**Background**

Dairy farms feed a fresh mixed ration several times a day, and each round ties up a driver and a tractor. A maker of barn equipment wants a rail-hung feed mixing wagon that works alone. It expects to build 60 a year at a middle price.

**Goals**

- Take an 840 kg ration of about 2.0 m³, mix it, and weigh it to within 10 kg.
- Lay feed to the left or right of its path, at 20 l/s or more.
- Travel at 14 m/min or faster, through curves of 4 m radius.
- Work one hour a day, all drives loaded. Mains power exists only at the filling place.
- Include one 6 m length of track with its supports, giving at least 2.8 m of travel.

**Constraints**

- The farm's conveyor fills the wagon from above. It comes in from the left, ends 250 mm short of the track's centre plane, and has its outlet 1.9 m above the floor. It needs 1.1 m of free height between the hopper's edge and the track.
- The roof can carry nothing. Supports may stand only in the feed fences, 1,040 mm left and 1,680 mm right of the track's centre, under a 3.9 m ceiling.
- The wagon is at most 1.6 m wide, 4.0 m long and 2.4 t loaded. It stays 180 mm clear of the floor, even when pushed aside.
- Cows lean on its sides with up to 1 kN. It must not then strike the supports.
- It stops when it touches an obstacle, with a push under 150 N. Moving parts are out of reach to ISO 13857.
- Supply on board is 24 V. Enclosures and drives are IP55, for dust, silage acid and washing down.

The designer's answer:

## What hangs on the rail

1. **Design load: 2,120 kg.** My first estimate for the empty wagon is 1,050 kg, but the pieces add up to about 1,280 kg. I size with the higher figure plus the 840 kg ration. The batteries sit at the rear, so the rear hanger carries about 10.4 kN, and with its trolley the wheel carries 11 kN.

## A track that leaves the roof alone

2. **One beam, not two.** A pair of rails would stop side sway, but doubles the beams and must be kept level across the alley. One IPE 180 lets the wagon hang plumb. The worst place is the overhang: the front trolley can stand 1,290 mm beyond the end bracket, so 9.8 kN × 1.29 m = 12.6 kNm, or 87 MPa on 146 cm³.

3. **Portals in the feed fences.** Two knee-braced frames, 4,200 mm apart, carry the rail. Two raking struts take the forces along it. Brackets reach the rail's web from one side only, so that C-shaped trolley plates can pass. Slots and packers set line and height by 10 mm each way. Every member is galvanised alone and bolted up in the barn.

4. **Wheels on top of the beam.** On the lower flange, web and root radius leave only 34 mm for each tyre. On top, one 180 × 80 polyurethane tyre stands over the web, rated 1,300 kg against about 1,120 kg. Spilt feed lies there too, so rubber sweeps run ahead. If a wheel fails, the trolley's plates drop 8 mm onto the rail.

5. **Both trolleys drive.** At 2 % rolling resistance, 20.8 kN needs about 420 N. The two 250 W worm gearmotors give 960 N at 267 mm/s, and 1,900 N at peak. Their brakes give 2 × 2 Nm × 50 / 0.09 m = 2.2 kN, which stops 2,120 kg in about 34 mm once they bite. Each 0.1 s of delay in relay and brakes adds 27 mm; it must be measured against the bumpers' 80 mm.

## Weighing a wagon that cows push

6. **A load cell in each hanger.** Cells under the hopper would need a second frame. A 2 t tension cell hangs between a rod end and a spherical bearing, so it sees a straight pull. A tow arm with two hooks leads drive, brake and side forces past it.

7. **Free sway, then a stop.** The hanger's cap stands 6.5 mm over the hooks at a radius of 50 mm, so it lands at about 7.3°. The same hooks are meant to catch the wagon if the weighing link breaks. They may bend then, and are replaced; the shock on them and their bolts must be worked out before release. The swivels turn 35° each way; a 4 m curve needs 17°.

## Two cubic metres under a low conveyor

8. **A long hopper, not a round tub.** Between the feed outlets a tub could be 1.36 m across. For 2.0 m³ it stands 1.38 m deep, and over the belt, whose top lies at 578 mm, its rim would reach 1.96 m, above the conveyor's outlet. A hopper 960 mm wide with a partition sloping at 50° holds 2.2 m³ with its edge at 1,650 mm. The wedge behind the slope houses belt, drives and batteries.

9. **Chains and slats mix it.** Two chains of 80 mm pitch carry 18 slats along the floor, up the slope and back over the top. A 1.5 kW gearmotor gives 500 Nm; 16 to 24 teeth make that 750 Nm at the shaft. On a 104.5 mm pitch radius this is 7.2 kN. Dragging the whole ration at a friction of 0.7 takes 5.8 kN on the level; the slope adds about 1 kN. Only some 0.4 kN is left for losses, so the pull must be measured with a full ration, and the gearing lowered if it falls short.

10. **Slats survive a jam.** Peak pull is 1,350 Nm / 0.1045 m = 12.9 kN. Wedged at mid-span between bolts 820 mm apart, a 70 × 40 × 3 tube of S355 sees about 250 MPa. A current limit and a star disc on the shaft detect the jam, so there is no shear pin.

## One outlet for both sides

11. **A door in the partition and a reversing belt.** A door in each side wall would lie in the way of the chains. One 600 × 300 mm outlet drops feed on a 400 mm belt that runs either way. Feed presses on the door with about 0.5 kN; the 2 kN self-locking actuator leaves the rest for packed feed.

12. **The fold over the belt sets the flow.** It strikes feed off 116 mm high. Between the skirts that gives 0.39 × 0.116 × 0.6 m/s = 27 l/s.

13. **Fixed guards.** Each spout is open only downward, through a 118 mm slot. Nip guards stand 4 mm off the belt and move with its drums. A slotted plate shuts the frame below.

## Power, cables and stopping

14. **Batteries.** A trailing cable would hang among cows. Four 6 V, 250 Ah blocks give 24 V and charge through a sprung collector at the home end.

15. **Cables.** Leads that leave the two rear enclosures plug in underneath. Leads to trolleys and load cells climb the hangers and have plugs at their far ends too.

16. **Bumpers.** Two springs push each plate out, with 45 N at rest and about 100 N after the full 80 mm. At 1,210 mm the plates reach 5 mm past the panels, and their ends come down to the frame's underside; plates 1,030 mm wide would leave the panels' edges 85 mm and the frame's corners 77 mm outside. Stop buttons, bumpers and track limit drop both contactors and the brakes.

## Making 60 a year

- **Folded and lasered sheet:** stainless 304 for hopper, panels and guards; S235 for the frame's skins. No tooling is needed, and bends keep one inside radius per thickness.
- **Sawn tube and bar:** frame, hangers and portal members, in S235 and S355, welded; slats, bolted to the chains.
- **Milled:** S355 bearing cheeks, which need true seats.
- **Turned:** C45 axles and wheel hubs, 42CrMo4 hanger pins.
- **Wear parts:** 450 HB toothed rings, bolted to their hubs; polyethylene strips under the chains.
- **Bought:** motors, actuator, chains, belt, bearings, load cells, batteries, switchgear and enclosures.

## Assembly and service

1. Weld the frame with its funnels; fit the bumpers.
2. Slide in the belt unit and close the side hatches. It comes out the same way.
3. Build the hopper with door, shaft, chains, slats and drive; lower it in and bolt it down.
4. Screw on the belly plate, then add hangers, batteries, panels and wiring. The battery tray lowers out of the frame.
5. Erect portals and rail, run on the trolleys, then fit the end buffers.
6. Lift the wagon, pin it, fit the tow hooks, calibrate the scale and test the stop circuit.

## Check against the brief

- **Ration, 840 kg and 2.0 m³:** volume met, 2.2 m³ struck. The wheels take the mass, at 1,120 of 1,300 kg; the strength of hopper floor and frame is still to be worked out. Mixing quality to be tested.
- **Weighing to 10 kg:** to be tested; cables must not pull on the hanging parts, nor hooks rub on them.
- **Discharge left or right, 20 l/s:** the belt runs both ways. 27 l/s by calculation; to be tested with long fibre.
- **Speed:** met, 16 m/min.
- **4 m curves:** the swivels allow them; to be tested, since this track is straight.
- **One hour's work:** to be tested. It draws 128 Ah from 250 Ah nominal, but lead-acid gives much less at this rate. The maker's one-hour capacity must cover it, or the blocks must be larger. Recharging at 30 A takes over 4 h at the home end, which has to be the filling place.
- **Travel:** met, 2.96 m between the limit points, which lie 80 mm before the buffers.
- **Filling:** heights met, still without the lid; filling at rest is to be tested. The edge is at 1,650 mm, the rear uprights that pass under the conveyor top out at 1,780 mm, and 1,247 mm stays free under the rail.
- **Supports and ceiling:** met, 3,470 mm high.
- **Width, length:** met, 1,427 and 3,548 mm.
- **Mass:** met by estimate, 2.12 t before the lid and the contact edges are added.
- **Floor clearance:** met, 275 mm at rest and about 203 mm at full sway.
- **Cow at 1 kN:** to be tested. By estimate the empty wagon sways nearly 6°, and its bumpers stay about 175 mm off the left posts. The spouts pass no post on this length; on a longer track they would, with about 55 mm left, and at the full 7.3° they would touch; there the hooks must stop the sway sooner.
- **Stopping on contact:** missed at the spouts, which stand 108 mm outside the bumpers and have ramps but no switch, and at the wagon's ends above the plates, where a cow's head can reach in over 750 mm. Before release, contact edges in the stop circuit must cover the ramps and these ends, and yield at under 150 N until the wagon stands. At the bumpers to be tested; springs give at most about 100 N, and friction adds to that.
- **ISO 13857:** missed at the top. Guards cover the upper chain runs, but an arm over the open edge can still reach the sprockets. Before release, the hopper needs a powered lid that passes under the conveyor, with a guard switch that lets the mixer run only while it is shut; filling with the mixer at rest must be tested. At the spouts, slats and door lie an estimated 890 mm from the mouth, where 850 mm is asked. That is too close for an estimate: the shortest reach must be measured and, if it is under 850 mm, the spouts lengthened by the 20 mm that the floor clearance allows, or baffles added.
- **24 V, IP55:** 24 V met. The enclosures are bought to IP66, the drives and the meter in the lid to IP55; as built, with the lid's cut-outs, IP55 is to be tested. Hopper and charging contacts are open.
- **Price:** not costed; this is due before release.

Two more weak spots: on the right, feed lands about 1 m from the fence and must be pushed up, which the buyer has yet to be asked about, and a rail joint for longer alleys is still to be designed. The model does not yet have the lid with its guard switch, the contact edges or the rail joint.

design.py (build123d, millimetres) builds the pieces and their assembly, and ends with product, the parts list, where each made piece names the folder of its shop programs. Part 1 of 6:

FILE: design.py
"""Rail-hung feed mixing wagon: two driven trolleys, weighing hangers, chain-and-slat mixer, outlet door and cross belt."""

from functools import cache
from math import asin, atan2, cos, degrees, dist, radians, sin, sqrt, tan

from build123d import *


# Rail, IPE 180 to DIN 1025-5
RAIL_Z, RAIL_ENDS = 2900, (-1550, 4450)  # one stock length of the track
RAIL_H, RAIL_W, RAIL_WEB, RAIL_FLANGE, RAIL_ROOT = 180, 91, 5.3, 8, 9
PORTAL_X, PORTAL_POST, BRACE, BRACE_REACH = (-1040, 1680), 80, 50, 340  # knee-braced frames with beams of IPE 180, which stand in the feed fences
VENT_D = 12  # closed tubes are vented for the zinc bath
SPLICE_L, SPLICE_W, SPLICE_T, SPLICE_BOLT, SPLICE_OFF, GAUGE = 180, 90, 8, 70, 15, 28  # each member is galvanised alone, and bolted up in the barn
SPLICE_BOLTS = [(a * SPLICE_BOLT, b * GAUGE) for a in (-1, 1) for b in (-1, 1)]
POST_CLAMP, POST_CLAMP_BOLTS = 120, [(x, z) for x in (-46, 46) for z in (-35, 35)]  # braces and struts are clamped round the posts
BRACKET_Y = (0, 4200)  # the last one carries the charging bar
BRACKET_IN, BRACKET_REACH, BRACKET_RISE, BRACKET_W, BRACKET_T, BRACKET_BOLT = 120, 300, 275, 80, 20, 50
PLATE_T = 10  # load-bearing plates
SADDLE_T, SADDLE_ROWS, SADDLE_SLOT, PACKER_T, PACKERS = 15, (95, 145, 325), 20, 5, 2  # slots and packers set the rail's line and height, by 10 each way
SADDLE_BOLTS = [(x, s * GAUGE) for x in SADDLE_ROWS for s in (-1, 1)]
SADDLE_Z = RAIL_Z + RAIL_H / 2 + BRACKET_RISE
PORTAL_Z = SADDLE_Z + SADDLE_T + PACKERS * PACKER_T
SPLICE_Z = PORTAL_Z - SPLICE_T
STRUT_Z, STRUT_RAKE = 3150, 30  # two struts behind the last portal take the forces along the rail
STOP_LEG, STOP_W, GUSSET_T, STOP_BOLT_X, STOP_BOLT_Y = 100, 90, 6, 26, 40
MARKS, OVERRUN = (200, 2350, 2850), 80  # travel at a group, at slowing down and at home; from the limit switch to a buffer
BUFFER_D, BUFFER_L, BUFFER_RISE = 50, 50, 65
CHARGE_X, CHARGE_POLE, CHARGE_SCREW, CHARGE_T, CHARGE_SINK = 220, 45, 45, 35, 15  # the bar's bolts lie sunk in its insulating body
CONTACT_W, CONTACT_T, CONTACT_Y = 70, 3, (-400, -70)  # the poles are wide for the wagon's sway, and end short of the bolts
CONTACT_STUDS, CONTACT_STUD_L = [(0, -350), (0, -120)], 20

# Trolleys, with heights from the rail's underside
WHEEL_D, WHEEL_W, WHEEL_CORE, WHEEL_RIM, WHEEL_BORE, WHEEL_BOSS, WHEEL_SCREW = 180, 80, 120, 128, 35, 60, 49
WHEEL_COLLAR, WHEEL_PLAY = 40, 0.2  # the hub is shut in between a collar on the axle and the idle bearing's inner ring
WHEEL_Z = RAIL_H + WHEEL_D / 2
KEEPER_T, KEEPER_BOLTS = 3, 64
BEARING_BORE, BEARING_D, BEARING_W, BALL_RING, BALL_EDGE = 30, 62, 16, 55, 3.5  # 6206-2RS
BEARING_SEAT, BEARING_FLOAT = BEARING_D + 0.02, 0.3  # H7: only the inner rings are pressed
CHEEK_IN, CHEEK_T, CHEEK_L, CHEEK_H = 56, 30, 200, 130
CHEEK_MID, CHEEK_OUT = CHEEK_IN + CHEEK_T / 2, CHEEK_IN + CHEEK_T
CHEEK_HOLE, YOKE_TOP, YOKE_BOLT, THREAD_DEPTH = 52, -8, 45, 24
CHEEK_DROP = WHEEL_D / 2 + YOKE_TOP
CHEEK_BOLTS, CHEEK_PINS, SPRING_PIN_D, SPRING_PIN_L, SPRING_PIN_IN = (-60, 26), (-38, 4), 8, 22, 14  # heights from the axle
YOKE_MID = YOKE_TOP - CHEEK_T / 2
ROLLER_D, ROLLER_W, ROLLER_BORE, ROLLER_Y, WASHER_T = 42, 19, 12, 45, 2.5  # track rollers LR5301
ROLLER_GAP = 2  # a side: the rail's flange may be 4 over its width
COUNTER_D, COUNTER_W, COUNTER_BORE, SHIM_D, SHIM_T = 52, 20.6, 20, 28, 2  # track rollers LR5204
THROW, ECCENTRIC_HEAD = 2, 8  # the counter rollers are set to the tallest length of rail
COUNTER_GAP, COUNTER_REACH, COUNTER_LUG_T = 1, 40, 20
ROLLER_X = (RAIL_W + ROLLER_D) / 2 + ROLLER_GAP
SWEEP_T, SWEEP_CLAMP_T, SWEEP_BOLTS = 8, 3, [(-32, 203), (32, 203)]
MARKER_X, MARKER_Y, MARKER_L, MARKER_PITCH = 28, -72, 60, 1  # the switches screw into the yoke from below, and a nut locks their gap
WORM_W, WORM_OFFSET, WORM_BORE, WORM_SLEEVE, WORM_BOLTS, WORM_BOX = 85, 50, 25, 88, 60, 180  # size 050 worm gear
ARM_T, REACTION_GAP, REACTION_AT = 5, 8, (78, -17)  # the gear rides on the axle, and an arm holds it from turning
GEAR_FACE = CHEEK_OUT + REACTION_GAP + ARM_T

# Hangers
HANGER_Y, HANGER_W, HANGER_TOP, BAR_T, BAR_W = 1180, 95, 2665, 15, 50
HANGER_GAP = HANGER_W - 2 * BAR_T
RUNG_Z, RUNG, WEB_H = (1785, 1895, 2220), 20, 250
HEAD_D, HEAD_H, HEAD_CAP_D, HEAD_CAP_H, NECK_D, NECK_H = 110, 85, 100, 35, 80, 34
HEAD_ROOF = 15  # over the bearing's seat; it leaves the cell's nut free at full sway
WEB_Z = HANGER_TOP - HEAD_H - WEB_H / 2
PIN_D, THRUST_D, THRUST_H, THRUST_BALL, THRUST_CENTRE = 25, 62, 22.5, 68, -14  # axial spherical plain bearing GE 25 AW
TOW_W, TOW_T, TOW_Y, TOW_BOLT, HOOK_D, HOOK_PLAY = 80, 30, 75, 22, 124, 2
HOOK_T, HOOK_FOOT, HOOK_HEEL, HOOK_TIP, LAP_R = 20, 90, 22, 25, 1  # the hooks are half-lapped at foot and tip
LAP_T, LAP_X, LAP_Y = HOOK_T / 2, -HOOK_TIP - HOOK_PLAY, NECK_D / 2
THRUST_Z = HANGER_TOP - HEAD_ROOF - THRUST_H
HOOK_Z = THRUST_Z + THRUST_CENTRE  # level with the ball's centre: the wagon sways 7 degrees freely to either side, then the head's cap lands on a hook
CELL_W, CELL_T, CELL_H, CELL_Z, THIN_NUT_H = 80, 36, 75, 2683, 12
EYE_Z, EYE_W, FORK_GAP, LUG_T, SWIVEL = 2826, 20, 23, 12, 35
PIN_THREAD, PIN_THREAD_L, PIN_PLAY, PIN_WASHER_T = 16, 30, 1, 6  # the nut seats on the pin's shoulder, which is longer than the fork is wide
DOWEL_D, DOWEL_SEAT, DOWEL_L, DOWEL_IN = 8, 7.97, 45, 14  # the load cell meets the dowel at both ends of the swivel
DOWEL_Y = (CELL_T + DOWEL_D) / 2 / cos(radians(SWIVEL))
BEAM, BEAM_Z, BEAM_BOLT_Y, BEAM_BOLT_Z = 80, 1692, 28, (1450, 1610)  # the rows stand far apart against the moment of braking
BEAM_PLATE_H, BEAM_PLATE_LAND = 310, 10
BEAM_TOP = BEAM_Z + BEAM / 2
SHELF_Z, SHELF_T, COLLECTOR_Y, COLLECTOR_SCREW = 2745, 4, 1160, 24  # collectors
COLLECTOR_FOOT, COLLECTOR_PIVOT, SHOE_LIFT = 20, 40, 24  # the charging bar presses the shoes down by their lift
TIE_Z, HIGH_TIE_Z, TIE_W = (1930, 2045, 2160), (2450, 2510), 7.6
RADIO_X, AERIAL_X, SOUNDER_X, TOP_SCREW = -492, -192, 418, 30

# Frame
FRAME_X, FRAME_Y, FRAME_Z, TUBE = 590, 1300, 420, 50
DECK = FRAME_Z + TUBE
FRAME_SIDE_T, FRAME_END_T, TOP_RAIL = 2, 4, 40  # long rail, side sheet and top rail make a girder
HATCH_Y, HATCH_EDGES, HATCH_SCREW_Z, CLINCH_D = (365, 1030), (285, 1060), (505, 675), 8.7  # the belt unit slides out through either hatch
HATCH_SCREWS = [(y - 15 * s, z) for s, y in zip((-1, 1), HATCH_EDGES) for z in HATCH_SCREW_Z]
HATCH_X = FRAME_X + 2 * FRAME_SIDE_T
END_HOLE_X, END_HOLE_Z = 570, (455, 672)
DECK_BOLT_X, HOPPER_FEET = 512, (-1075, -430, 190)
POST, POST_T, POST_TOP, MID_POST_T = 50, 8, 1645, 8
UPRIGHT_X, UPRIGHT_W, UPRIGHT_TOP = 555, 100, 1780
TOP_RAIL_END = HANGER_Y - UPRIGHT_W / 2 - FRAME_END_T

# Panels and their fittings
PANEL_W, PANEL_H, PANEL_Z, PANEL_T = 1200, 900, 750, 1.5
RIM_Z, FACE_Y = PANEL_Z + PANEL_H, FRAME_Y + PANEL_T
SCREW_IN, SCREW_Z, TOP_SCREW_X, TOP_SCREW_Z = 20, (800, 1015, 1230, 1450, 1560), 187, 1615
PANEL_SCREWS = [(s * (FRAME_X - SCREW_IN), z) for s in (-1, 1) for z in SCREW_Z]
COVER_T = 1.2
COVER_SCREWS = [(s * (FRAME_Y / 2 - SCREW_IN), z) for s in (-1, 1) for z in SCREW_Z]
RIM_W, RIM_H, RIM_T = 1088, 60, 2
RIM_SCREWS = [(x + dx, h) for x in (-440, -220, 0, 220, 440) for dx in (-14, 14) for h in ((22, 42) if abs(x) > 400 else (22,))]
BUTTON, BUTTON_H, BUTTON_SCREWS, BUTTON_AT = 90, 55, 70, (0, 1492)
BUTTON_HOOD_W, BUTTON_HOOD_H, BUTTON_HOOD_D, BUTTON_HOOD_EAR = 108, 95, 65, 18
BUTTON_HOOD_TOP = BUTTON_AT[1] + BUTTON / 2 + 5
BUTTON_HOOD_SCREWS = [(s * (BUTTON_HOOD_W / 2 + 10), BUTTON_HOOD_TOP - BUTTON_HOOD_H + BUTTON_HOOD_EAR / 2) for s in (-1, 1)]
REAR_BUTTON_AT, ISOLATOR_AT = (498, 900), (-510, 900)  # as seen from behind
CONDUIT_D, CONDUIT_OFF, CLIP_Z = 16, 12, (775, 975, 1240)
LABEL_W, LABEL_H, LABEL_Z, FILM_T = 455, 130, 1381, 0.5
SENSOR_AT, PORT_AT, LEAD_AT, PORT_D, CAP_D, CAP_T, CAP_SCREW = (-160, 890), (160, 890), (-208, 790), 33, 76, 6, 31
GROMMET_D, PLUG_OFF = 18, 26

# Cabinet
HOOD_W, HOOD_D, HOOD_Z, HOOD_TOP, HOOD_LIP, BEAD_D = 890, 272, 800, 1640, 18, 18
CASE_W, CASE_H, CASE_D, CASE_WALL, LID_D, CASE_X, CASE_Z = 370, 560, 110, 4, 30, 190, 1265
LID_SCREWS = [(x, y) for x in (-165, 165) for y in (-260, 260)]
MID_LID_SCREWS, HINGE_Y = [(-165, -70), (165, -35)], (190, -85)
TERMINAL_AT, TERMINAL_W, TERMINAL_H, TERMINAL_SCREW = (-8, 33), 272, 130, 128
METER_AT, METER, METER_SCREW = (-8, -105), 72, 28
LID_BUTTONS, RESET_D = [(135, -222), (85, -222), (-95, -222)], 22  # reset, release key and emergency stop
PLATE_SCREWS = [(x, y) for x in (-130, 130) for y in (-225, 225)]
BOSS_H, MOUNT_T = 12, 5  # the mounting plates spread the heat of the drivers
SOCKET_X, SOCKET_OFF, ENTRY_Z, LINK_Y = [35 * k for k in range(-4, 5)], 60, 860, -150
POWER_THREAD, SIGNAL_THREAD, SOCKET_FLANGE, SOCKET_L, PLUG_NUT, PLUG_L = 23, 12, 5, 12, 10, 42  # round connectors M23 and M12
HEAVY_WAYS, ENTRY_D = (0, 1, 2, 7), 28  # the sockets of the 35 mm2 cores; each plug passes its hole in the rear panel
POWER_D, SIGNAL_D, WIRE_D = 12, 6, 4  # cables
MODULE = {  # width, height, depth
    "Terminal strip": (300, 40, 54), "Main fuse": (40, 80, 40), "Contactor": (60, 80, 60), "Mixer driver": (150, 180, 60),
    "Motor driver": (100, 80, 45), "Safety relay": (45, 100, 60), "Weighing amplifier": (60, 100, 45), "DC converter": (70, 100, 35),
    "Precharge relay": (60, 24, 40), "Battery monitor": (80, 24, 40), "Charge diode": (80, 60, 30)}
POWER_LAYOUT = [("Terminal strip", 0, -185), ("Main fuse", -130, -95), ("Contactor", -72, -95), ("Contactor", -2, -95), ("Precharge relay", -110, -14), ("Battery monitor", -15, -14),
                ("Mixer driver", -65, 118), ("Motor driver", 90, -85), ("Motor driver", 90, 35), ("Motor driver", 90, 155)]
CONTROL_LAYOUT = [("Terminal strip", 0, -185), ("Safety relay", 110, -70), ("Weighing amplifier", -110, -70), ("DC converter", 0, -70)]
EAR_T, EAR_OUT, DIODE_AT = 5, 7, (-200, 70)  # the diode sits behind the splash plate
CHARGE_LEAD_D, LEAD_CLIP_X, LEAD_CLIP_Z, LEAD_CLIP_T, LEAD_CLIP_SCREW = 8, (330, 150, -30), 780, 2, 12  # its lead is clipped along that plate
BOARD_W, BOARD_H, BOARD_T, BOARD_Y, STANDOFF_D, STANDOFF_H = 160, 100, 1.6, 160, 4.2, 12
BOARD_HOLES = [(x, y) for x in (-74, 0, 74) for y in (-44, 44)]
BOARD_SOCKETS = {"supply": (-58, -40), "bus": (-18, -40), "safety": (20, -40), "sounder": (56, -40), "switches": (-52, 40), "positions": (-20, 40)}

# Bumpers, with heights from the middle of the box
BOX_W, BOX_H, BOX_Y, BOX_Z, BOX_T = 870, 360, 1495, 570, 2
BOX_D = BOX_Y - FRAME_Y - FRAME_END_T
BOX_BOLT_OUT, BOX_BOLT_Z, BOX_HOLE, GROMMET_LIP = 20, 55, 12, 2
BOX_BOLTS = [(s * (BOX_W / 2 + BOX_BOLT_OUT), v * BOX_BOLT_Z) for s in (-1, 1) for v in (-1, 1)]
BUMPER_W, BUMPER_Y, BUMPER_T, BACKING_T = 1210, 1600, 3, 8  # the plates reach past the panels
RODS, ROD_D, ROD_L = [(-125, -35), (125, -35), (0, 87)], 20, 295
REAR_LEAD, SLEEVE_D = 120, 26  # the rear plate stands so much further out, and clears the hood by 48 at full stroke
GUIDE_T, BUSHING_D, GUIDE_BOLT, GUIDE_LEAD = 30, 28, 30, (0, 35)  # the top rod runs in KH2030 ball bushings, which a push on a corner cannot jam
ROD_PLAY = 1  # the lower rods only keep the plate level
GUIDE_BOLTS = [(x + s * GUIDE_BOLT, y) for x, y in RODS for s in (-1, 1)]
BUSHING_SEAT = BUSHING_D - 0.01  # K7
GUIDE_GAP = BOX_D - BOX_T - 2 * GUIDE_T
COLLAR_D, COLLAR_L = 40, 14
ROD_OUT = BUMPER_Y - BOX_Y - BUMPER_T - BACKING_T
STROKE = ROD_OUT - COLLAR_L
SPRING_WIRE, SPRING_D, SPRING_COILS, SPRING_FREE, SPRING_L = 1.6, 26, 13, 178, GUIDE_GAP - COLLAR_L
SWITCH_L, SWITCH_W, SWITCH_T, SWITCH_GAP, SWITCH_SCREWS = 40, 26, 12, 2, [(20, -8), (20, 8)]
BOW_D, BOW_WALL, BOW_R, BOW_TILT, BOW_Z = 14, 2, 32, 30, 548
BOW = [(440, 0), (534, 0), (383, -200), (-383, -200), (-534, 0), (-440, 0)]

# Hopper
HOPPER_X, HOPPER_END, FOOT_Y, WALL_T, FLOOR_T = 480, -1200, 280, 2.5, 3
FLOOR_Z, WALL_X = DECK + FLOOR_T, HOPPER_X + WALL_T
SLOPE_ANGLE, SLOPE_L, FOOT_L, TROUGH_CORNER = 50, 1440, 60, 70
RIB, RIB_T, FLOOR_RIBS, SLOPE_RIBS = 30, 3, (-765, -135), (100, 450, 1190, 1410)
PAD_T = 6
PAD_X = WALL_X + PAD_T
GUARD_X, GUARD_L, GUARD_T, GUARD_SCREW_X, GUARD_SCREW_Y = (430, 520), 2180, 3, 505, (-840, -280, 280, 840)
SEAL_T = 8  # a wiper is squeezed to the thickness of its pad
DUCT_D, DUCT_Z, DUCT_Y, RISER_Y = 32, 795, (-1030, 870), 1115  # cable ways
STRIP_W, STRIP_T, STRIP_L, STRIP_HOLES, FLOOR_STRIP_Y, SLOPE_STRIP_S = 40, 8, 1100, (100, 400, 700, 1000), -980, 140

# Mixer: conveyor chain ISO 1977 M40, roller chain ISO 606 16B-1
CHAIN_X, CHAIN_PITCH, CHAIN_TEETH, CHAIN_LINKS, CHAIN_ROLLER, CHAIN_OFF = 452, 80, 8, 74, 18, 126
DRIVE_X, DRIVE_PITCH, DRIVE_TEETH, SHAFT_TEETH, DRIVE_LINKS, DRIVE_ROLLER = 565, 25.4, 16, 24, 64, 15.9  # 750 Nm and 17 rpm at the shaft
LOW_Z, SHAFT_Z = FLOOR_Z + CHAIN_OFF, 1515
TAKE_UP_Y, TAKE_UP, TAKE_UP_BACK, MOTOR_TAKE_UP, MOTOR_BACK = -860, 200, 10, 28, 4  # each takes up more than a pair of links
FOOT_IDLER_Y = FOOT_Y - CHAIN_OFF * tan(radians(SLOPE_ANGLE / 2))
SHAFT_Y = FOOT_IDLER_Y + (SHAFT_Z - LOW_Z) / tan(radians(SLOPE_ANGLE))
IDLERS = [(TAKE_UP_Y, SHAFT_Z), (HOPPER_END + CHAIN_OFF, LOW_Z), (FOOT_IDLER_Y, LOW_Z), (-58, SHAFT_Z)]
MOTOR_DROP, MOTOR_TILT, MOTOR_BOLTS, MOTOR_PLATE = 558, 65, 100, 140
SHAFT_D, SHAFT_ENDS, SHAFT_BOLTS, WIPER_D = 45, (-545, 585), 105, 110  # UCF209 bearings
LOCK_D, LOCK_ENDS, CHANNEL_W = 75, (-23, 19), 240
RING_T, RING_BOLTS, HUB_D, HUB_FLANGE, HUB_L, HUB_KEY = 15, 72, 70, 125, 76, -31
IDLER_W, IDLER_BORE, SPACER_T, BLOCK, BLOCK_T, JACK_REACH, JACK_LUG_T, JACK_OFF = 40, 30, 8, 50, 20, 45, 15, 12
IDLER_RING_T, IDLER_SPIGOT, IDLER_FLANGE, IDLER_FLANGE_T, IDLER_BOLTS = 12, 80, 136, 8, 82  # a toothed steel ring on an acetal hub
LIP_SEAL_D, LIP_SEAL_W = 40, 4
SLOT_COVER_W, SLOT_COVER_T = 36, 2
SLAT_W, SLAT_H, SLAT_T, SLAT_L, SLAT_BOLT_X, SLAT_EVERY, TAB_TOP, TAB_T = 70, 40, 3, 810, 410, 4, 27.5, 3.5
STAR_R, STAR_T, STAR_SCREW = 78, 4, 12
KEYS = {45: (14, 9, 70, 5.5), 35: (10, 8, 50, 5), 25: (8, 7, 50, 4)}  # DIN 6885 B by shaft: width, height, length, depth
SHAFT_KEYS, MOTOR_KEY, WHEEL_KEY = (-CHAIN_X - HUB_KEY, CHAIN_X + HUB_KEY), 542, 24

# Outlet door, with places measured up the partition
OUTLET_W, OUTLET_S, OUTLET_R, DOOR_TRAVEL = 600, 535, 40, 300
DOOR_W, DOOR_H, DOOR_T, DOOR_GAP, DOOR_RIBS, DOOR_RIB, DOOR_RIB_T = 650, 350, 2.5, 0.5, (560, 790), 40, 4  # the outlet's edges scrape the door
ANCHOR_T, DOOR_SEAL_W, DOOR_SQUEEZE = DOOR_GAP + DOOR_T, 12, 1.5
DOOR_UNDER = FLOOR_T + ANCHOR_T
DOOR_GUIDE_X, DOOR_GUIDE_L, DOOR_GUIDE_T, GUIDE_STUD_L = 352, 640, 20, 35
GUIDE_STUDS = [(s * DOOR_GUIDE_X, OUTLET_S + k * DOOR_TRAVEL) for s in (-1, 1) for k in range(3)]
ACTUATOR_L, CLEVIS_H, CLEVIS_IN, CLEVIS_GAP, ACTUATOR_EYE = 750, 75, 30, 26, 24
DOOR_PIN_S, CLEVIS_L = DOOR_RIBS[0] + DOOR_RIB + CLEVIS_IN, DOOR_RIBS[1] - DOOR_RIBS[0] - DOOR_RIB
CLEVIS_GRIP, E_CLIP_BORE, E_CLIP_T = CLEVIS_GAP + 2 * PAD_T + 0.5, 9, 1.1  # the pins carry E-clips DIN 6799, and leave the forks unsqueezed

# Cross belt
BELT_Y, BELT_W, BELT_T, BELT_IN, BELT_SIDE_T, BELT_FOOT, BED_T = 640, 400, 3, 215, 3, 243, 2
BELT_OUT = BELT_IN + BELT_SIDE_T
DRUM_X, DRUM_Z, DRUM_D, DRUM_BORE, DRUM_L, CROWN, DISC_T, DRUM_TIP = 515, 535, 80, 70, 420, 0.5, 8, 256
DRUM_BOLTS, BEARING_FOOT, BEARING_TIP = 99, 16, 62  # FYTB 25 oval flange bearings
DRUM_OUT, DRUM_BACK = 12, 6  # both drums are jacked, and take up 2 % of the belt
DRUM_SLOT, DRUM_SLOT_X = DRUM_OUT + DRUM_BACK, DRUM_X + (DRUM_OUT - DRUM_BACK) / 2
SKIRT_Z, SKIRT_T, SKIRT_CLAMP_T, SKIRT_BOLTS = 599, 20, 2, (-400, 0, 400)
ARM_Y, ARM_L = 905, 200

# Fixed guards of the discharge to ISO 13857: a spout is a slot under 120 wide, and slats and door lie more than 850 from its mouth
SPOUT_SLOT, SPOUT_Z, SPOUT_RAMP = 118, (275, 712), 45
SPOUT_REACH = BELT_W / 2 + SPOUT_SLOT / tan(radians(SPOUT_RAMP))
WINDOW_W, WINDOW_Z = 2 * BELT_OUT, (473, 708)
TUNNEL_X, TUNNEL_Z, TUNNEL_L, TUNNEL_RISE, TUNNEL_SIDE = FRAME_X - 6, PANEL_Z - TOP_RAIL, 400, 2, 82  # the way widens from the funnel outward
FUNNEL_ANGLE, FUNNEL_L, FUNNEL_OFF = 55, 315, 38
SPLASH_Y, SPLASH_T, SPLASH_H, SPLASH_LEAN, SPLASH_LIP = 850, 2, 210, 20, 205
NIP_GAP, NIP_AT, NIP_SLOPE, NIP_W, NIP_T, NIP_CHEEK_T = 4, -25, 55, 48, 3, 2  # EN 620 allows a gap of 5 to the belt
BELLY_W, BELLY_Y, BELLY_SLOT, BELLY_PITCH, BELLY_SCREW_X = 1110, (165, 945), 8, 24, (-440, 0, 440)

# Batteries, on a tray that a pallet jack lowers out of the frame
BATTERY_L, BATTERY_W, BATTERY_H, BATTERY_Y, TRAY_T, TRAY_FOOT = 244, 190, 275, 1110, 4, 135
BATTERY_GAP, BATTERY_PAD_T = 6, 8  # the gaps are for tolerance, swelling and air
BATTERY_X = [(k - 1.5) * (BATTERY_L + BATTERY_GAP) for k in range(4)]
BATTERY_STOP_X = BATTERY_X[-1] + BATTERY_L / 2 + BATTERY_GAP
BATTERY_TOP = FRAME_Z + BATTERY_H
POLE_X, POLE_Y, POLE_D, POLE_H, POLE_FUSE_H, TIE_X, STRAP_T = 80, 60, 18, 20, 45, 518, 6
CHARGE_FUSE_X, CHARGE_FUSE_Z, CHARGE_FUSE_H = -35, 14, 32  # on a second stud of the pole clamp
CROSS_Y = (*HOPPER_FEET, BELT_Y - BELT_FOOT, BELT_Y + BELT_FOOT, BATTERY_Y - TRAY_FOOT, BATTERY_Y + TRAY_FOOT)
BELLY_SCREWS = [(x, y) for y in CROSS_Y[2:5] for x in BELLY_SCREW_X]

# Standards
PITCH = {3: 0.5, 4: 0.7, 5: 0.8, 6: 1, 8: 1.25, 10: 1.5, 12: 1.75, 16: 2, 20: 2.5}
TAP_DRILL = {4: 3.3, 5: 4.2, 6: 5, 8: 6.8, 10: 8.5, 12: 10.2, 16: 14}
CLEAR = {3: 3.2, 4: 4.5, 5: 5.5, 6: 6.6, 8: 9, 10: 11, 12: 13.5, 16: 17.5, 20: 21}
HEX = {4: (7, 2.8, 3.2), 5: (8, 3.5, 4.7), 6: (10, 4, 5.2), 8: (13, 5.3, 6.8), 10: (16, 6.4, 8.4), 12: (18, 7.5, 10.8),
       16: (24, 10, 14.8), 20: (30, 12.5, 18)}  # across flats, head, nut
BEND_R = {1.2: 2, 1.5: 2, 2: 2, 2.5: 3, 3: 4, 4: 5, 6: 9}  # inside radius by thickness
PLUG_TIGHT = 0.1
SINK_D, SUNK_HEAD = 14.4, 13.44  # ISO 10642 M6
SMALL_WASHER_T = 1.6  # ISO 7089 M8
THROUGH = 3000
RIGHT, LEFT, REAR, FRONT, UP, DOWN = (1, 0, 0), (-1, 0, 0), (0, 1, 0), (0, -1, 0), (0, 0, 1), (0, 0, -1)
BOTH, CENTRE, CUT = (-1, 1), [(0, 0)], Mode.SUBTRACT


# Features

def pair(x, y=0):
    return [(-x, y), (x, y)]


def square(side):
    return [(a * side / 2, b * side / 2) for a in BOTH for b in BOTH]


def shifted(points, dx=0, dy=0):
    return [(x + dx, y + dy) for x, y in points]


def polar(r, angle):
    return r * cos(radians(angle)), r * sin(radians(angle))


def pad(sketch, z0, z1, plane=Plane.XY, mode=Mode.ADD):
    """Extrudes a sketch from z0 to z1 over a plane."""
    extrude(plane.offset(z0) * sketch, z1 - z0, dir=plane.z_dir, mode=mode)


def slab(outline, z0, z1, r=0, plane=Plane.XY, mode=Mode.ADD):
    with BuildSketch() as face:
        with BuildLine():
            Polyline(*outline, close=True)
        make_face()
        if r:
            fillet(face.vertices(), r)
    pad(face.sketch, z0, z1, plane, mode)


def block(w, h, z0, z1, at=CENTRE, r=0, plane=Plane.XY, mode=Mode.ADD):
    with BuildSketch() as face:
        with Locations(*at):
            RectangleRounded(w, h, r) if r else Rectangle(w, h)
    pad(face.sketch, z0, z1, plane, mode)


def boss(d, z0, z1, at=CENTRE, plane=Plane.XY, mode=Mode.ADD):
    with BuildSketch() as face:
        with Locations(*at):
            Circle(d / 2)
    pad(face.sketch, z0, z1, plane, mode)


def oblong(d, between, z0, z1, at=CENTRE, angle=0, plane=Plane.XY, mode=Mode.ADD):
    with BuildSketch() as face:
        with Locations(*at):
            SlotCenterToCenter(between, d, rotation=angle)
    pad(face.sketch, z0, z1, plane, mode)


def hexagon(flats, z0, z1, mode=Mode.ADD):
    with BuildSketch() as face:
        RegularPolygon(flats / 2, 6, major_radius=False)
    pad(face.sketch, z0, z1, mode=mode)


def holes(d, at=CENTRE, z0=-THROUGH, z1=THROUGH, plane=Plane.XY):
    boss(d, z0, z1, at, plane, CUT)


def slots(d, between, at=CENTRE, angle=0):
    oblong(d, between, -THROUGH, THROUGH, at, angle, mode=CUT)


def blind_threads(size, at, face, depth, plane=Plane.XY):
    """Tapped holes from a face, drilled three pitches deeper; a negative depth runs against the plane's normal."""
    run_out = 3 * PITCH[size] * (1 if depth > 0 else -1)
    holes(size, at, *sorted((face, face + depth)), plane)
    holes(TAP_DRILL[size], at, *sorted((face, face + depth + run_out)), plane)


def turned(*profile, mode=Mode.ADD):
    """Revolves a closed outline of (diameter, z) about z."""
    with BuildSketch(Plane.XZ) as half:
        with BuildLine():
            Polyline(*[(d / 2, z) for d, z in profile], close=True)
        make_face()
    revolve(half.sketch, Axis.Z, mode=mode)


def ring(d, bore, z0, z1, edge=0.5):
    """A sleeve with all four edges chamfered."""
    turned((bore + 2 * edge, z0), (d - 2 * edge, z0), (d, z0 + edge), (d, z1 - edge), (d - 2 * edge, z1), (bore + 2 * edge, z1), (bore, z1 - edge), (bore, z0 + edge))


def square_tube(side, wall, length):
    block(side, side, -length / 2, length / 2, r=2 * wall)
    block(side - 2 * wall, side - 2 * wall, -length / 2, length / 2, r=wall, mode=CUT)


def angle_bar(leg, wall, z0, z1, other_leg=None):
    high = other_leg or leg
    slab([(0, 0), (leg, 0), (leg, wall), (wall, wall), (wall, high), (0, high)], z0, z1)


def key_top(shaft):
    return shaft / 2 - KEYS[shaft][3] + KEYS[shaft][1]


def key_seats(shaft, *places):
    """DIN 6885 pockets on the +x side of a shaft along z."""
    width, _, length, depth = KEYS[shaft]
    oblong(width, length, shaft / 2 - depth, shaft, [(0, z) for z in places], 90, Plane.YZ, CUT)


def keyway_top(shaft):
    return key_top(shaft) + 0.3


def keyway(shaft):
    block(keyway_top(shaft), KEYS[shaft][0], -THROUGH, THROUGH, [(keyway_top(shaft) / 2, 0)], mode=CUT)


def setback(t):
    """From the outside of a square bend to where the flat ends."""
    return BEND_R[t] + t


def flange(a, b, t, *legs, plane=Plane.XY):
    """Folds legs of (angle, straight length) onto the edge a to b of a sheet that lies left of it, from z = 0 to t; a negative angle folds down."""
    edge = Vector(*b) - Vector(*a)
    low, high, way = Vector(0, 0), Vector(0, t), Vector(1, 0)
    with BuildSketch() as section:
        with BuildLine():
            Line(low, high)
            for angle, length in legs:
                inside, outside = (high, low) if angle > 0 else (low, high)
                pivot, way, ends = inside + (inside - outside) * (BEND_R[t] / t), way.rotate(Axis.Z, angle), []
                for point in (low, high):
                    arc = [pivot + (point - pivot).rotate(Axis.Z, turn) for turn in (0, angle / 2, angle)]
                    ends.append(arc[-1] + way * length)
                    ThreePointArc(*arc)
                    Line(arc[-1], ends[-1])
                low, high = ends
            Line(low, high)
        make_face()
    pad(section.sketch, -edge.length, 0, Plane(plane.location * Plane(Vector(*a), edge.cross(Vector(UP)), -edge).location))


def tray(w, h, t, top=0, bottom=0, sides=0, short=0):
    """A sheet of w x h outside, with square flanges of the given heights; those at top and bottom end short of the corners."""
    back = setback(t)
    x, y0, y1 = w / 2 - back * bool(sides), -h / 2 + back * bool(bottom), h / 2 - back * bool(top)
    slab([(-x, y0), (x, y0), (x, y1), (-x, y1)], 0, t)
    if top:
        flange((x - short, y1), (short - x, y1), t, (90, top - back))
    if bottom:
        flange((short - x, y0), (x - short, y0), t, (90, bottom - back))
    if sides:
        flange((x, y0), (x, y1 - short), t, (90, sides - back))
        flange((-x, y1 - short), (-x, y0), t, (90, sides - back))


def pitch_radius(pitch, teeth):
    return pitch / 2 / sin(radians(180 / teeth))


def sprocket(pitch, teeth, roller, width):
    """A toothed disc about z = 0, with a roller seat on +x."""
    radius, seat = pitch_radius(pitch, teeth), roller / 2 + 0.1
    x, y = polar(seat, 120)
    dx, dy = polar(roller, 30)
    with BuildSketch() as disc:
        Circle(radius + 0.35 * roller)
        with PolarLocations(radius, teeth):
            Circle(seat, mode=CUT)
            Polygon((x, -y), (x + dx, -y - dy), (x + dx, y + dy), (x, y), align=None, mode=CUT)
    pad(disc.sketch, -width / 2, width / 2)


def chain_pins(centres, teeth, pitch, links, phase):
    """The pins of a chain that runs anticlockwise round its wheels; the first wheel has a roller seat at phase degrees."""
    wheels = [(Vector(centre), pitch_radius(pitch, count), pitch * count / 360) for centre, count in zip(centres, teeth)]
    spans = [(degrees(atan2((q - p).Y, (q - p).X) + asin((r - s) / dist(p, q))), sqrt(dist(p, q) ** 2 - (r - s) ** 2))
             for (p, r, _), (q, s, _) in zip(wheels, wheels[1:] + wheels[:1])]
    runs = [(*wheel, comes, goes, (goes - comes) % 360 * wheel[2], straight) for wheel, (comes, _), (goes, straight) in zip(wheels, spans[-1:] + spans[:-1], spans)]
    lead = round(phase + 90 - spans[-1][0], 6) % (360 / teeth[0]) * wheels[0][2]
    total, pins = sum(run[-2] + run[-1] for run in runs), []
    for k in range(links):
        along = (lead + k * total / links) % total
        for here, radius, per_degree, comes, goes, wrap, straight in runs:
            if along <= wrap + straight:
                pins.append(here + Vector(polar(radius, comes - 90 + min(along, wrap) / per_degree)) + Vector(polar(max(along - wrap, 0), goes)))
                break
            along -= wrap + straight
    return pins


def link_places(pins):
    return [Pos((p + q) / 2) * Rot(0, 0, degrees(atan2(q.Y - p.Y, q.X - p.X))) for p, q in zip(pins, pins[1:] + pins[:1])]


def chain(pins, pitch, roller, inside, plate_h, plate_t):
    """Rollers, inner plates and outer plates."""
    boss(roller, -inside / 2, inside / 2, pins)
    for first, z in ((1, inside / 2), (0, inside / 2 + plate_t)):
        with BuildSketch() as plates:
            with Locations(*link_places(pins)[first::2]):
                SlotCenterToCenter(pitch, plate_h - 2 + 2 * first)
        pad(plates.sketch, z, z + plate_t)
        pad(plates.sketch, -z - plate_t, -z)


SHAFT_PHASE = SLOPE_ANGLE - 90
CONVEYOR_PINS = chain_pins(CENTRE + shifted(IDLERS[:3], -SHAFT_Y, -SHAFT_Z), 4 * [CHAIN_TEETH], CHAIN_PITCH, CHAIN_LINKS, SHAFT_PHASE)
DRIVE_PINS = chain_pins([(0, 0), (0, -MOTOR_DROP)], (SHAFT_TEETH, DRIVE_TEETH), DRIVE_PITCH, DRIVE_LINKS, SHAFT_PHASE)
LOWEST_PIN = min(DRIVE_PINS, key=lambda pin: pin.Y)
MOTOR_PHASE = degrees(atan2(LOWEST_PIN.Y + MOTOR_DROP, LOWEST_PIN.X)) + 180
SLAT_LINKS = link_places(CONVEYOR_PINS)[:-2:SLAT_EVERY]  # the last pair of links comes out when the take-up is used up
IDLER_PINS = [min((pin - Vector(centre) for pin in CONVEYOR_PINS), key=abs) for centre in shifted(IDLERS, -SHAFT_Y, -SHAFT_Z)]  # a roller that each idler seats


# Rail

def ipe_beam(z0, z1):
    with BuildSketch() as section:
        Rectangle(RAIL_W, RAIL_H)
        with Locations(*pair((RAIL_W + RAIL_WEB) / 2)):
            RectangleRounded(RAIL_W, RAIL_H - 2 * RAIL_FLANGE, RAIL_ROOT, mode=CUT)
    pad(section.sketch, z0, z1)


def make_rail():
    with BuildPart() as piece:
        ipe_beam(*RAIL_ENDS)
        holes(CLEAR[16], [(0, y + s * BRACKET_BOLT) for y in BRACKET_Y for s in BOTH], plane=Plane.YZ)
        holes(CLEAR[10], [(y - e * (STOP_LEG - STOP_BOLT_Y), s * STOP_BOLT_X) for e, y in zip(BOTH, RAIL_ENDS) for s in BOTH], 0, RAIL_H, Plane.ZX)
    return piece.part


def make_portal_post():
    with BuildPart() as piece:
        square_tube(PORTAL_POST, 3, SPLICE_Z - PLATE_T)
        holes(VENT_D, [(SPLICE_Z / 2 - 30, 0)], plane=Plane.ZX)
    return piece.part


CLAMP_FACE = PORTAL_POST / 2 + SPLICE_T
BRACE_SPLICES = [x - s * (CLAMP_FACE + BRACE_REACH - SPLICE_OFF) for s, x in zip(BOTH, PORTAL_X)]


def make_portal_beam():
    with BuildPart() as piece:
        ipe_beam(PORTAL_X[0] - SPLICE_L / 2, PORTAL_X[1] + SPLICE_L / 2)
        holes(CLEAR[12], SADDLE_BOLTS + [p for x in (*PORTAL_X, *BRACE_SPLICES) for p in shifted(SPLICE_BOLTS, x)], -RAIL_H, 0, Plane.ZX)
    return piece.part


def make_splice_plate():
    """Heads a post or a brace."""
    with BuildPart() as piece:
        block(SPLICE_L, SPLICE_W, 0, SPLICE_T, r=8)
        holes(CLEAR[12], SPLICE_BOLTS)
    return piece.part


def make_clamp_plate():
    """One is welded to a brace or a strut; four bolts draw it and a loose one against the post."""
    with BuildPart() as piece:
        block(POST_CLAMP, POST_CLAMP, 0, SPLICE_T, r=8)
        holes(CLEAR[10], POST_CLAMP_BOLTS)
        holes(36)  # lets the zinc run out
    return piece.part


BRACE_L = BRACE_REACH * sqrt(2)


def make_portal_brace():
    with BuildPart() as piece:
        square_tube(BRACE, 3, BRACE_L + 2 * BRACE)
        for s in BOTH:
            split(bisect_by=Plane((0, 0, s * BRACE_L / 2), z_dir=(1, 0, -s)))
        holes(VENT_D, pair(BRACE_L / 2 - 30), plane=Plane.ZX)
    return piece.part


STRUT_L = (STRUT_Z - PLATE_T) / cos(radians(STRUT_RAKE))
STRUT_MITRES = (STRUT_RAKE, 90 - STRUT_RAKE)


def make_portal_strut():
    with BuildPart() as piece:
        square_tube(BRACE, 3, STRUT_L + 2 * BRACE)
        for s, mitre in zip(BOTH, STRUT_MITRES):
            split(bisect_by=Plane((0, 0, s * STRUT_L / 2), z_dir=(tan(radians(mitre)), 0, -s)))
        holes(VENT_D, pair(STRUT_L / 2 - 60), plane=Plane.ZX)
    return piece.part


def make_portal_foot():
    with BuildPart() as piece:
        block(200, 200, 0, PLATE_T, r=10)
        holes(CLEAR[16], square(145) + CENTRE)  # floor anchors and a drain
    return piece.part


def make_rail_bracket():
    root, half, inner = RAIL_WEB / 2 + PLATE_T, BRACKET_W / 2, BRACKET_IN
    with BuildPart() as piece:
        slab([(root, -half), (BRACKET_REACH, -half), (BRACKET_REACH, BRACKET_RISE), (inner, BRACKET_RISE), (inner, half), (root, half)], -BRACKET_T / 2, BRACKET_T / 2)
        fillet(piece.edges().filter_by(Axis.Z).sort_by_distance((inner, half, 0))[0], 40)
        blind_threads(8, [(0, CHARGE_X + s * CHARGE_SCREW) for s in BOTH], -half, 16, Plane.ZX)
    return piece.part


def make_saddle_plate():
    """The four bolts nearest the rail carry the wagon."""
    with BuildPart() as piece:
        block(SADDLE_ROWS[-1] - SADDLE_ROWS[0] + 70, 100, 0, SADDLE_T, [((SADDLE_ROWS[0] + SADDLE_ROWS[-1]) / 2, 0)], r=10)
        slots(CLEAR[12], SADDLE_SLOT, SADDLE_BOLTS)
    return piece.part


def make_saddle_packer():
    with BuildPart() as piece:
        block(40, SPLICE_W, 0, PACKER_T, r=4)
        holes(CLEAR[12], [(0, s * GAUGE) for s in BOTH])
    return piece.part


def make_bracket_plate():
    with BuildPart() as piece:
        block(160, 100, 0, PLATE_T, r=8)
        holes(CLEAR[16], pair(BRACKET_BOLT))
    return piece.part


def make_end_stop():
    with BuildPart() as piece:
        angle_bar(STOP_LEG, PLATE_T, -STOP_W / 2, STOP_W / 2)
        holes(CLEAR[10], pair(STOP_BOLT_X, STOP_BOLT_Y), plane=Plane.ZX)
        holes(CLEAR[10], [(BUFFER_RISE, 0)], plane=Plane.YZ)
    return piece.part


def make_stop_gusset():
    root = PLATE_T
    with BuildPart() as piece:
        slab([(root + 12, root), (STOP_LEG, root), (STOP_LEG, root + 8), (root + 8, STOP_LEG), (root, STOP_LEG), (root, root + 12)], 0, GUSSET_T)
    return piece.part


def make_buffer():
    with BuildPart() as piece:
        boss(BUFFER_D, 0, BUFFER_L)
        fillet(piece.edges().sort_by(Axis.Z)[-1], 6)
        boss(10, -28, 0)
    return piece.part


def contact_strip(x=0, mode=Mode.ADD):
    """A pole with the two studs that hold it; one also takes the charger's lead."""
    block(CONTACT_W, CONTACT_Y[1] - CONTACT_Y[0], -CHARGE_T, CONTACT_T - CHARGE_T, [(x, sum(CONTACT_Y) / 2)], mode=mode)
    boss(8, -CHARGE_T, CONTACT_STUD_L, shifted(CONTACT_STUDS, x), mode=mode)


def make_charging_bar():
    with BuildPart() as piece:
        slab([(-520, 0), (-520, -5), (CONTACT_Y[0], -CHARGE_T), (60, -CHARGE_T), (60, 0)], -2 * CHARGE_POLE, 2 * CHARGE_POLE, plane=Plane.YZ)
        for s in BOTH:
            contact_strip(s * CHARGE_POLE, CUT)
        holes(CLEAR[8], pair(CHARGE_SCREW))
        holes(22, pair(CHARGE_SCREW), -CHARGE_T, CHARGE_SINK - CHARGE_T)
    return piece.part


def make_charging_pole():
    with BuildPart() as piece:
        contact_strip()
    return piece.part


def make_marker_magnet():
    with BuildPart() as piece:
        boss(20, 0, 3)
    return piece.part


# Trolleys

def make_trolley_plate():
    """Open on the side of the rail brackets; the upper jaw catches the wagon if a wheel fails."""
    back, throat, low, jaw = -135, -55, -75, YOKE_TOP
    under, top = WHEEL_Z - CHEEK_DROP, WHEEL_Z - CHEEK_DROP + CHEEK_H
    with BuildPart() as piece:
        slab([(back, low + 35), (back + 35, low), (0, low), (CHEEK_OUT, low + 30), (CHEEK_OUT, jaw), (throat, jaw), (throat, under), (CHEEK_OUT + 4, under),
              (CHEEK_OUT + 4, top), (-CHEEK_OUT - 1, top), (-CHEEK_OUT - 1, top - 36), (back, under + 28)], -PLATE_T / 2, PLATE_T / 2, r=8)
        holes(CLEAR[12], TROLLEY_BOLTS)
        holes(SPRING_PIN_D, TROLLEY_PINS)
        holes(6, SWEEP_BOLTS)
    return piece.part


def make_rail_sweep():
    """Wipes spilt feed from the top flange ahead of the wheel and the guide rollers."""
    with BuildPart() as piece:
        block(116, 48, 0, SWEEP_T, [(0, RAIL_H + 11)], r=4)
        block(RAIL_W + 2 * ROLLER_GAP, 40, 0, SWEEP_T, [(0, RAIL_H + 0.2 - 20)], mode=CUT)
        holes(CLEAR[6], SWEEP_BOLTS)
    return piece.part


def make_sweep_clamp():
    with BuildPart() as piece:
        block(100, 22, 0, SWEEP_CLAMP_T, [(0, SWEEP_BOLTS[0][1])], r=3)
        holes(CLEAR[6], SWEEP_BOLTS)
    return piece.part


TROLLEY_BOLTS = [p for z in CHEEK_BOLTS for p in pair(CHEEK_MID, WHEEL_Z + z)] + pair(YOKE_BOLT, YOKE_MID)
TROLLEY_PINS = [p for z in CHEEK_PINS for p in pair(CHEEK_MID, WHEEL_Z + z)]  # they keep the two bearing seats in line

def cheek(seat_depth):
    block(CHEEK_L, CHEEK_H, -CHEEK_T, 0, [(0, CHEEK_H / 2 - CHEEK_DROP)])
    turned((0, 0), (BEARING_SEAT + 1, 0), (BEARING_SEAT, -0.5), (BEARING_SEAT, -seat_depth), (CHEEK_HOLE, -seat_depth), (CHEEK_HOLE, -CHEEK_T), (0, -CHEEK_T), mode=CUT)
    blind_threads(12, [(CHEEK_IN - ROLLER_X, s * ROLLER_Y) for s in BOTH], -CHEEK_DROP, THREAD_DEPTH, Plane.ZX)
    for s in BOTH:
        blind_threads(12, [(z, -CHEEK_T / 2) for z in CHEEK_BOLTS], s * CHEEK_L / 2, -s * THREAD_DEPTH, Plane.YZ)
        with Locations(*(Plane((s * (CHEEK_L / 2 - SPRING_PIN_IN), z, -CHEEK_T / 2), z_dir=(-s, 0, 0)) for z in CHEEK_PINS)):
            Cylinder(SPRING_PIN_D / 2, SPRING_PIN_IN, align=(Align.CENTER, Align.CENTER, Align.MAX), mode=CUT)
            Cone(SPRING_PIN_D / 2, 0, 0.3 * SPRING_PIN_D, align=(Align.CENTER, Align.CENTER, Align.MIN), mode=CUT)


def make_idle_cheek():
    with BuildPart() as piece:
        cheek(BEARING_W + BEARING_FLOAT)
    return piece.part


def make_drive_cheek():
    with BuildPart() as piece:
        cheek(BEARING_W)
        holes(10, [REACTION_AT])
    return piece.part


def make_spring_pin():
    with BuildPart() as piece:
        ring(SPRING_PIN_D, 5, -SPRING_PIN_L, 0)
        block(SPRING_PIN_D, 1, -SPRING_PIN_L, 0, [(SPRING_PIN_D / 2, 0)], mode=CUT)
    return piece.part


def gear_arm(x, y):
    """Bolts to the face of a worm gear, and reaches out to an eye at x, y."""
    slab([(46, -46), (46, 46), (-46, 46), (x - 20, y + 18), (x - 20, y - 18), (-46, -46)], 0, ARM_T, r=10)
    holes(44)
    holes(CLEAR[8], square(WORM_BOLTS))


REACTION_EYE = (-REACTION_AT[0], REACTION_AT[1])


def make_reaction_arm():
    with BuildPart() as piece:
        gear_arm(*REACTION_EYE)
        holes(CLEAR[10], [REACTION_EYE])
    return piece.part


def make_reaction_spacer():
    with BuildPart() as piece:
        boss(30, 0, REACTION_GAP)
        holes(CLEAR[10])
    return piece.part


ROLLERS, MARKERS = pair(ROLLER_X, -ROLLER_Y) + pair(ROLLER_X, ROLLER_Y), pair(MARKER_X, MARKER_Y)


def make_yoke():
    with BuildPart() as piece:
        block(170, CHEEK_L, -CHEEK_T / 2, CHEEK_T / 2)
        holes(12, ROLLERS + MARKERS)
        for s in BOTH:
            blind_threads(12, [(0, -YOKE_BOLT), (0, YOKE_BOLT)], s * CHEEK_L / 2, -s * THREAD_DEPTH, Plane.ZX)
    return piece.part


def eye_plate(width, reach, t, hole):
    """A round-ended lug about its hole, with its foot at y = reach."""
    boss(width, -t / 2, t / 2)
    block(width, reach, -t / 2, t / 2, [(0, reach / 2)])
    holes(hole)


def make_yoke_lug():
    with BuildPart() as piece:
        eye_plate(70, RAIL_Z + YOKE_TOP - CHEEK_T - EYE_Z, LUG_T, PIN_D)
    return piece.part


def make_roller_lug():
    """Carries a counter roller under the rail, which keeps the trolley from pitching."""
    with BuildPart() as piece:
        eye_plate(30, COUNTER_REACH, COUNTER_LUG_T, 12)
    return piece.part


def make_wheel_hub():
    half, end, nose, core = WHEEL_W / 2, CHEEK_IN - 1, CHEEK_IN - WHEEL_PLAY, WHEEL_CORE + 0.1
    with BuildPart() as piece:
        turned((WHEEL_BORE + 2, -half), (core - 2, -half), (core, 2 - half), (core, half), (WHEEL_RIM, half), (WHEEL_RIM, half + 3), (WHEEL_BOSS, half + 3),
               (WHEEL_BOSS, end - 1), (WHEEL_BOSS - 2, end), (WHEEL_COLLAR, end), (WHEEL_COLLAR, nose), (WHEEL_BORE + 2, nose), (WHEEL_BORE, nose - 1),
               (WHEEL_BORE, 1 - half))
        keyway(WHEEL_BORE)
        blind_threads(6, square(KEEPER_BOLTS), -half, 12)
        holes(6, [(0, WHEEL_SCREW)], -WHEEL_BOSS, 0, Plane.YZ)
    return piece.part


def make_tyre_keeper():
    with BuildPart() as piece:
        boss(WHEEL_RIM, 0, KEEPER_T)
        holes(WHEEL_BOSS)
        holes(CLEAR[6], square(KEEPER_BOLTS))
    return piece.part


def make_tyre():
    with BuildPart() as piece:
        ring(WHEEL_D, WHEEL_CORE, -WHEEL_W / 2, WHEEL_W / 2, 2)
    return piece.part


AXLE_END, AXLE_KEY = -GEAR_FACE - WORM_SLEEVE + 1, -GEAR_FACE - WORM_SLEEVE / 2 + 8


def make_wheel_axle():
    gear, seat, wheel, tip = WORM_BORE - 0.04, BEARING_BORE + 0.01, WHEEL_BORE - 0.04, CHEEK_IN + BEARING_W + 2
    with BuildPart() as piece:
        turned((0, AXLE_END), (gear - 2, AXLE_END), (gear, AXLE_END + 1), (gear, -GEAR_FACE), (seat - 0.5, -GEAR_FACE), (seat - 0.5, -tip), (seat, 1 - tip),
               (seat, -CHEEK_IN), (WHEEL_COLLAR, -CHEEK_IN), (WHEEL_COLLAR, -WHEEL_W / 2), (wheel, -WHEEL_W / 2), (wheel, CHEEK_IN), (seat, CHEEK_IN),
               (seat, tip - 1), (seat - 2, tip), (0, tip))
        key_seats(WHEEL_BORE, WHEEL_KEY)
        key_seats(WORM_BORE, AXLE_KEY)
        blind_threads(8, CENTRE, AXLE_END, 18)
    return piece.part


def make_wheel_bearing_outer():
    with BuildPart() as piece:
        ring(BEARING_D, 42.1, 0, BEARING_W)
        holes(BALL_RING + 0.1, CENTRE, BALL_EDGE, BEARING_W - BALL_EDGE)
    return piece.part


def make_wheel_bearing_inner():
    with BuildPart() as piece:
        ring(42, BEARING_BORE, 0, BEARING_W)
        ring(BALL_RING, 40, BALL_EDGE, BEARING_W - BALL_EDGE)
    return piece.part


def make_guide_roller():
    with BuildPart() as piece:
        ring(ROLLER_D, 25.1, 0, ROLLER_W, 1)
    return piece.part


def make_guide_race():  # the inner ring with its balls and seals
    with BuildPart() as piece:
        ring(25, ROLLER_BORE, 0, ROLLER_W)
    return piece.part


def make_counter_roller():
    with BuildPart() as piece:
        ring(COUNTER_D, 34.1, 0, COUNTER_W, 1)
    return piece.part


def make_counter_race():
    with BuildPart() as piece:
        ring(34, COUNTER_BORE, 0, COUNTER_W)
    return piece.part


def make_eccentric_bush():
    """Ends short of the lug, so that its head clamps the roller's inner ring."""
    journal, tip = COUNTER_BORE - 0.04, 0.4 - COUNTER_W - SHIM_T
    with BuildPart() as piece:
        turned((0, tip), (journal - 1, tip), (journal, tip + 0.5), (journal, 0), (SHIM_D, 0), (SHIM_D, ECCENTRIC_HEAD - 0.5), (SHIM_D - 1, ECCENTRIC_HEAD), (0, ECCENTRIC_HEAD))
        holes(12.5, [(0, -THROW)])
        holes(4, [(ECCENTRIC_HEAD / 2, 0)], 0, SHIM_D, Plane.ZX)  # for a hook spanner
    return piece.part


def worm_gearmotor(hand, length):
    """Gear case on z = 0 with its output along z; the motor and its terminal box point along hand * x."""
    axis = [(WORM_OFFSET, WORM_W / 2)]
    block(120, 138, 0, WORM_W, [(0, 15)], r=22)
    block(124, 4, WORM_W - 4, WORM_W, [(0, y) for y in (48, 58, 68)], mode=CUT)
    boss(60, *sorted((hand * 55, hand * 75)), axis, Plane.YZ)
    boss(80, *sorted((hand * 75, hand * 250)), axis, Plane.YZ)
    boss(72, *sorted((hand * 250, hand * length)), axis, Plane.YZ)
    block(60, 40, WORM_W - 12, WORM_W + 17, [(hand * WORM_BOX, WORM_OFFSET)], r=5)
    holes(40.1)
    holes(66.2, CENTRE, 29.9, 55.1)
    holes(8, square(WORM_BOLTS), 0, 18)


TRAVEL_SOCKET = Plane((WORM_BOX, WORM_OFFSET - 20, WORM_W + 14), RIGHT, FRONT)


def make_travel_gearmotor():
    with BuildPart() as piece:
        worm_gearmotor(1, 320)
        block(60, 40, WORM_W, WORM_W + 30, [(WORM_BOX, WORM_OFFSET)], r=5)
        boss(POWER_THREAD, 0, SOCKET_L, plane=TRAVEL_SOCKET)
        block(8, 14, WORM_W - 10, WORM_W + 60, [(290, WORM_OFFSET)], r=2)  # the brake's release lever, with an eye for a pole hook
        holes(8, [(WORM_OFFSET, WORM_W + 50)], plane=Plane.YZ)
    return piece.part


def worm_output():
    ring(40, WORM_BORE, 0, WORM_SLEEVE)
    ring(66, 36, 30, 55)
    keyway(WORM_BORE)


def make_travel_output():
    with BuildPart() as piece:
        worm_output()
    return piece.part


END_WASHER_T = 4


def make_end_washer():
    with BuildPart() as piece:
        boss(38, 0, END_WASHER_T)
        holes(CLEAR[8])
    return piece.part


def make_marker_switch():
    with BuildPart() as piece:
        boss(12, -MARKER_L, 0)
    return piece.part


# Suspension

FORK_W = FORK_GAP + 2 * LUG_T


def make_hanger_pin():
    shank, shoulder = PIN_D - 0.04, FORK_W + PIN_PLAY
    tip = shoulder + PIN_THREAD_L
    with BuildPart() as piece:
        turned((0, -10), (34, -10), (36, -9), (36, 0), (shank, 0), (shank, shoulder - 0.5), (shank - 1, shoulder), (PIN_THREAD, shoulder), (PIN_THREAD, tip - 1.5),
               (PIN_THREAD - 3, tip), (0, tip))
        holes(5, [(0, -5)], plane=Plane.YZ)  # for a tommy bar
    return piece.part


def make_rod_end():
    with BuildPart() as piece:
        boss(64, -8.5, 8.5, plane=Plane.YZ)
        boss(32, -EYE_W / 2, EYE_W / 2, plane=Plane.YZ)
        block(17, 24, -40, -26)
        boss(24, -94, -38)
        holes(PIN_D, plane=Plane.YZ)
    return piece.part


CELL_THREAD, CELL_SOCKET = 26, Plane((0, -CELL_T / 2, CELL_H / 2), RIGHT, FRONT)


def make_load_cell():
    with BuildPart() as piece:
        block(CELL_W, CELL_T, 0, CELL_H, r=3)
        block(3, 60, -CELL_T, CELL_T, [(CELL_THREAD + 2, -12), (CELL_H - CELL_THREAD - 2, 12)], plane=Plane.ZX, mode=CUT)
        boss(SIGNAL_THREAD, 0, SOCKET_L, plane=CELL_SOCKET)
        holes(24, CENTRE, 0, CELL_THREAD + 1)
        holes(24, CENTRE, CELL_H - CELL_THREAD - 1, CELL_H)
    return piece.part


SWIVEL_PIN_L, SWIVEL_THREAD = CELL_Z + CELL_THREAD - 2 - THRUST_Z, 39
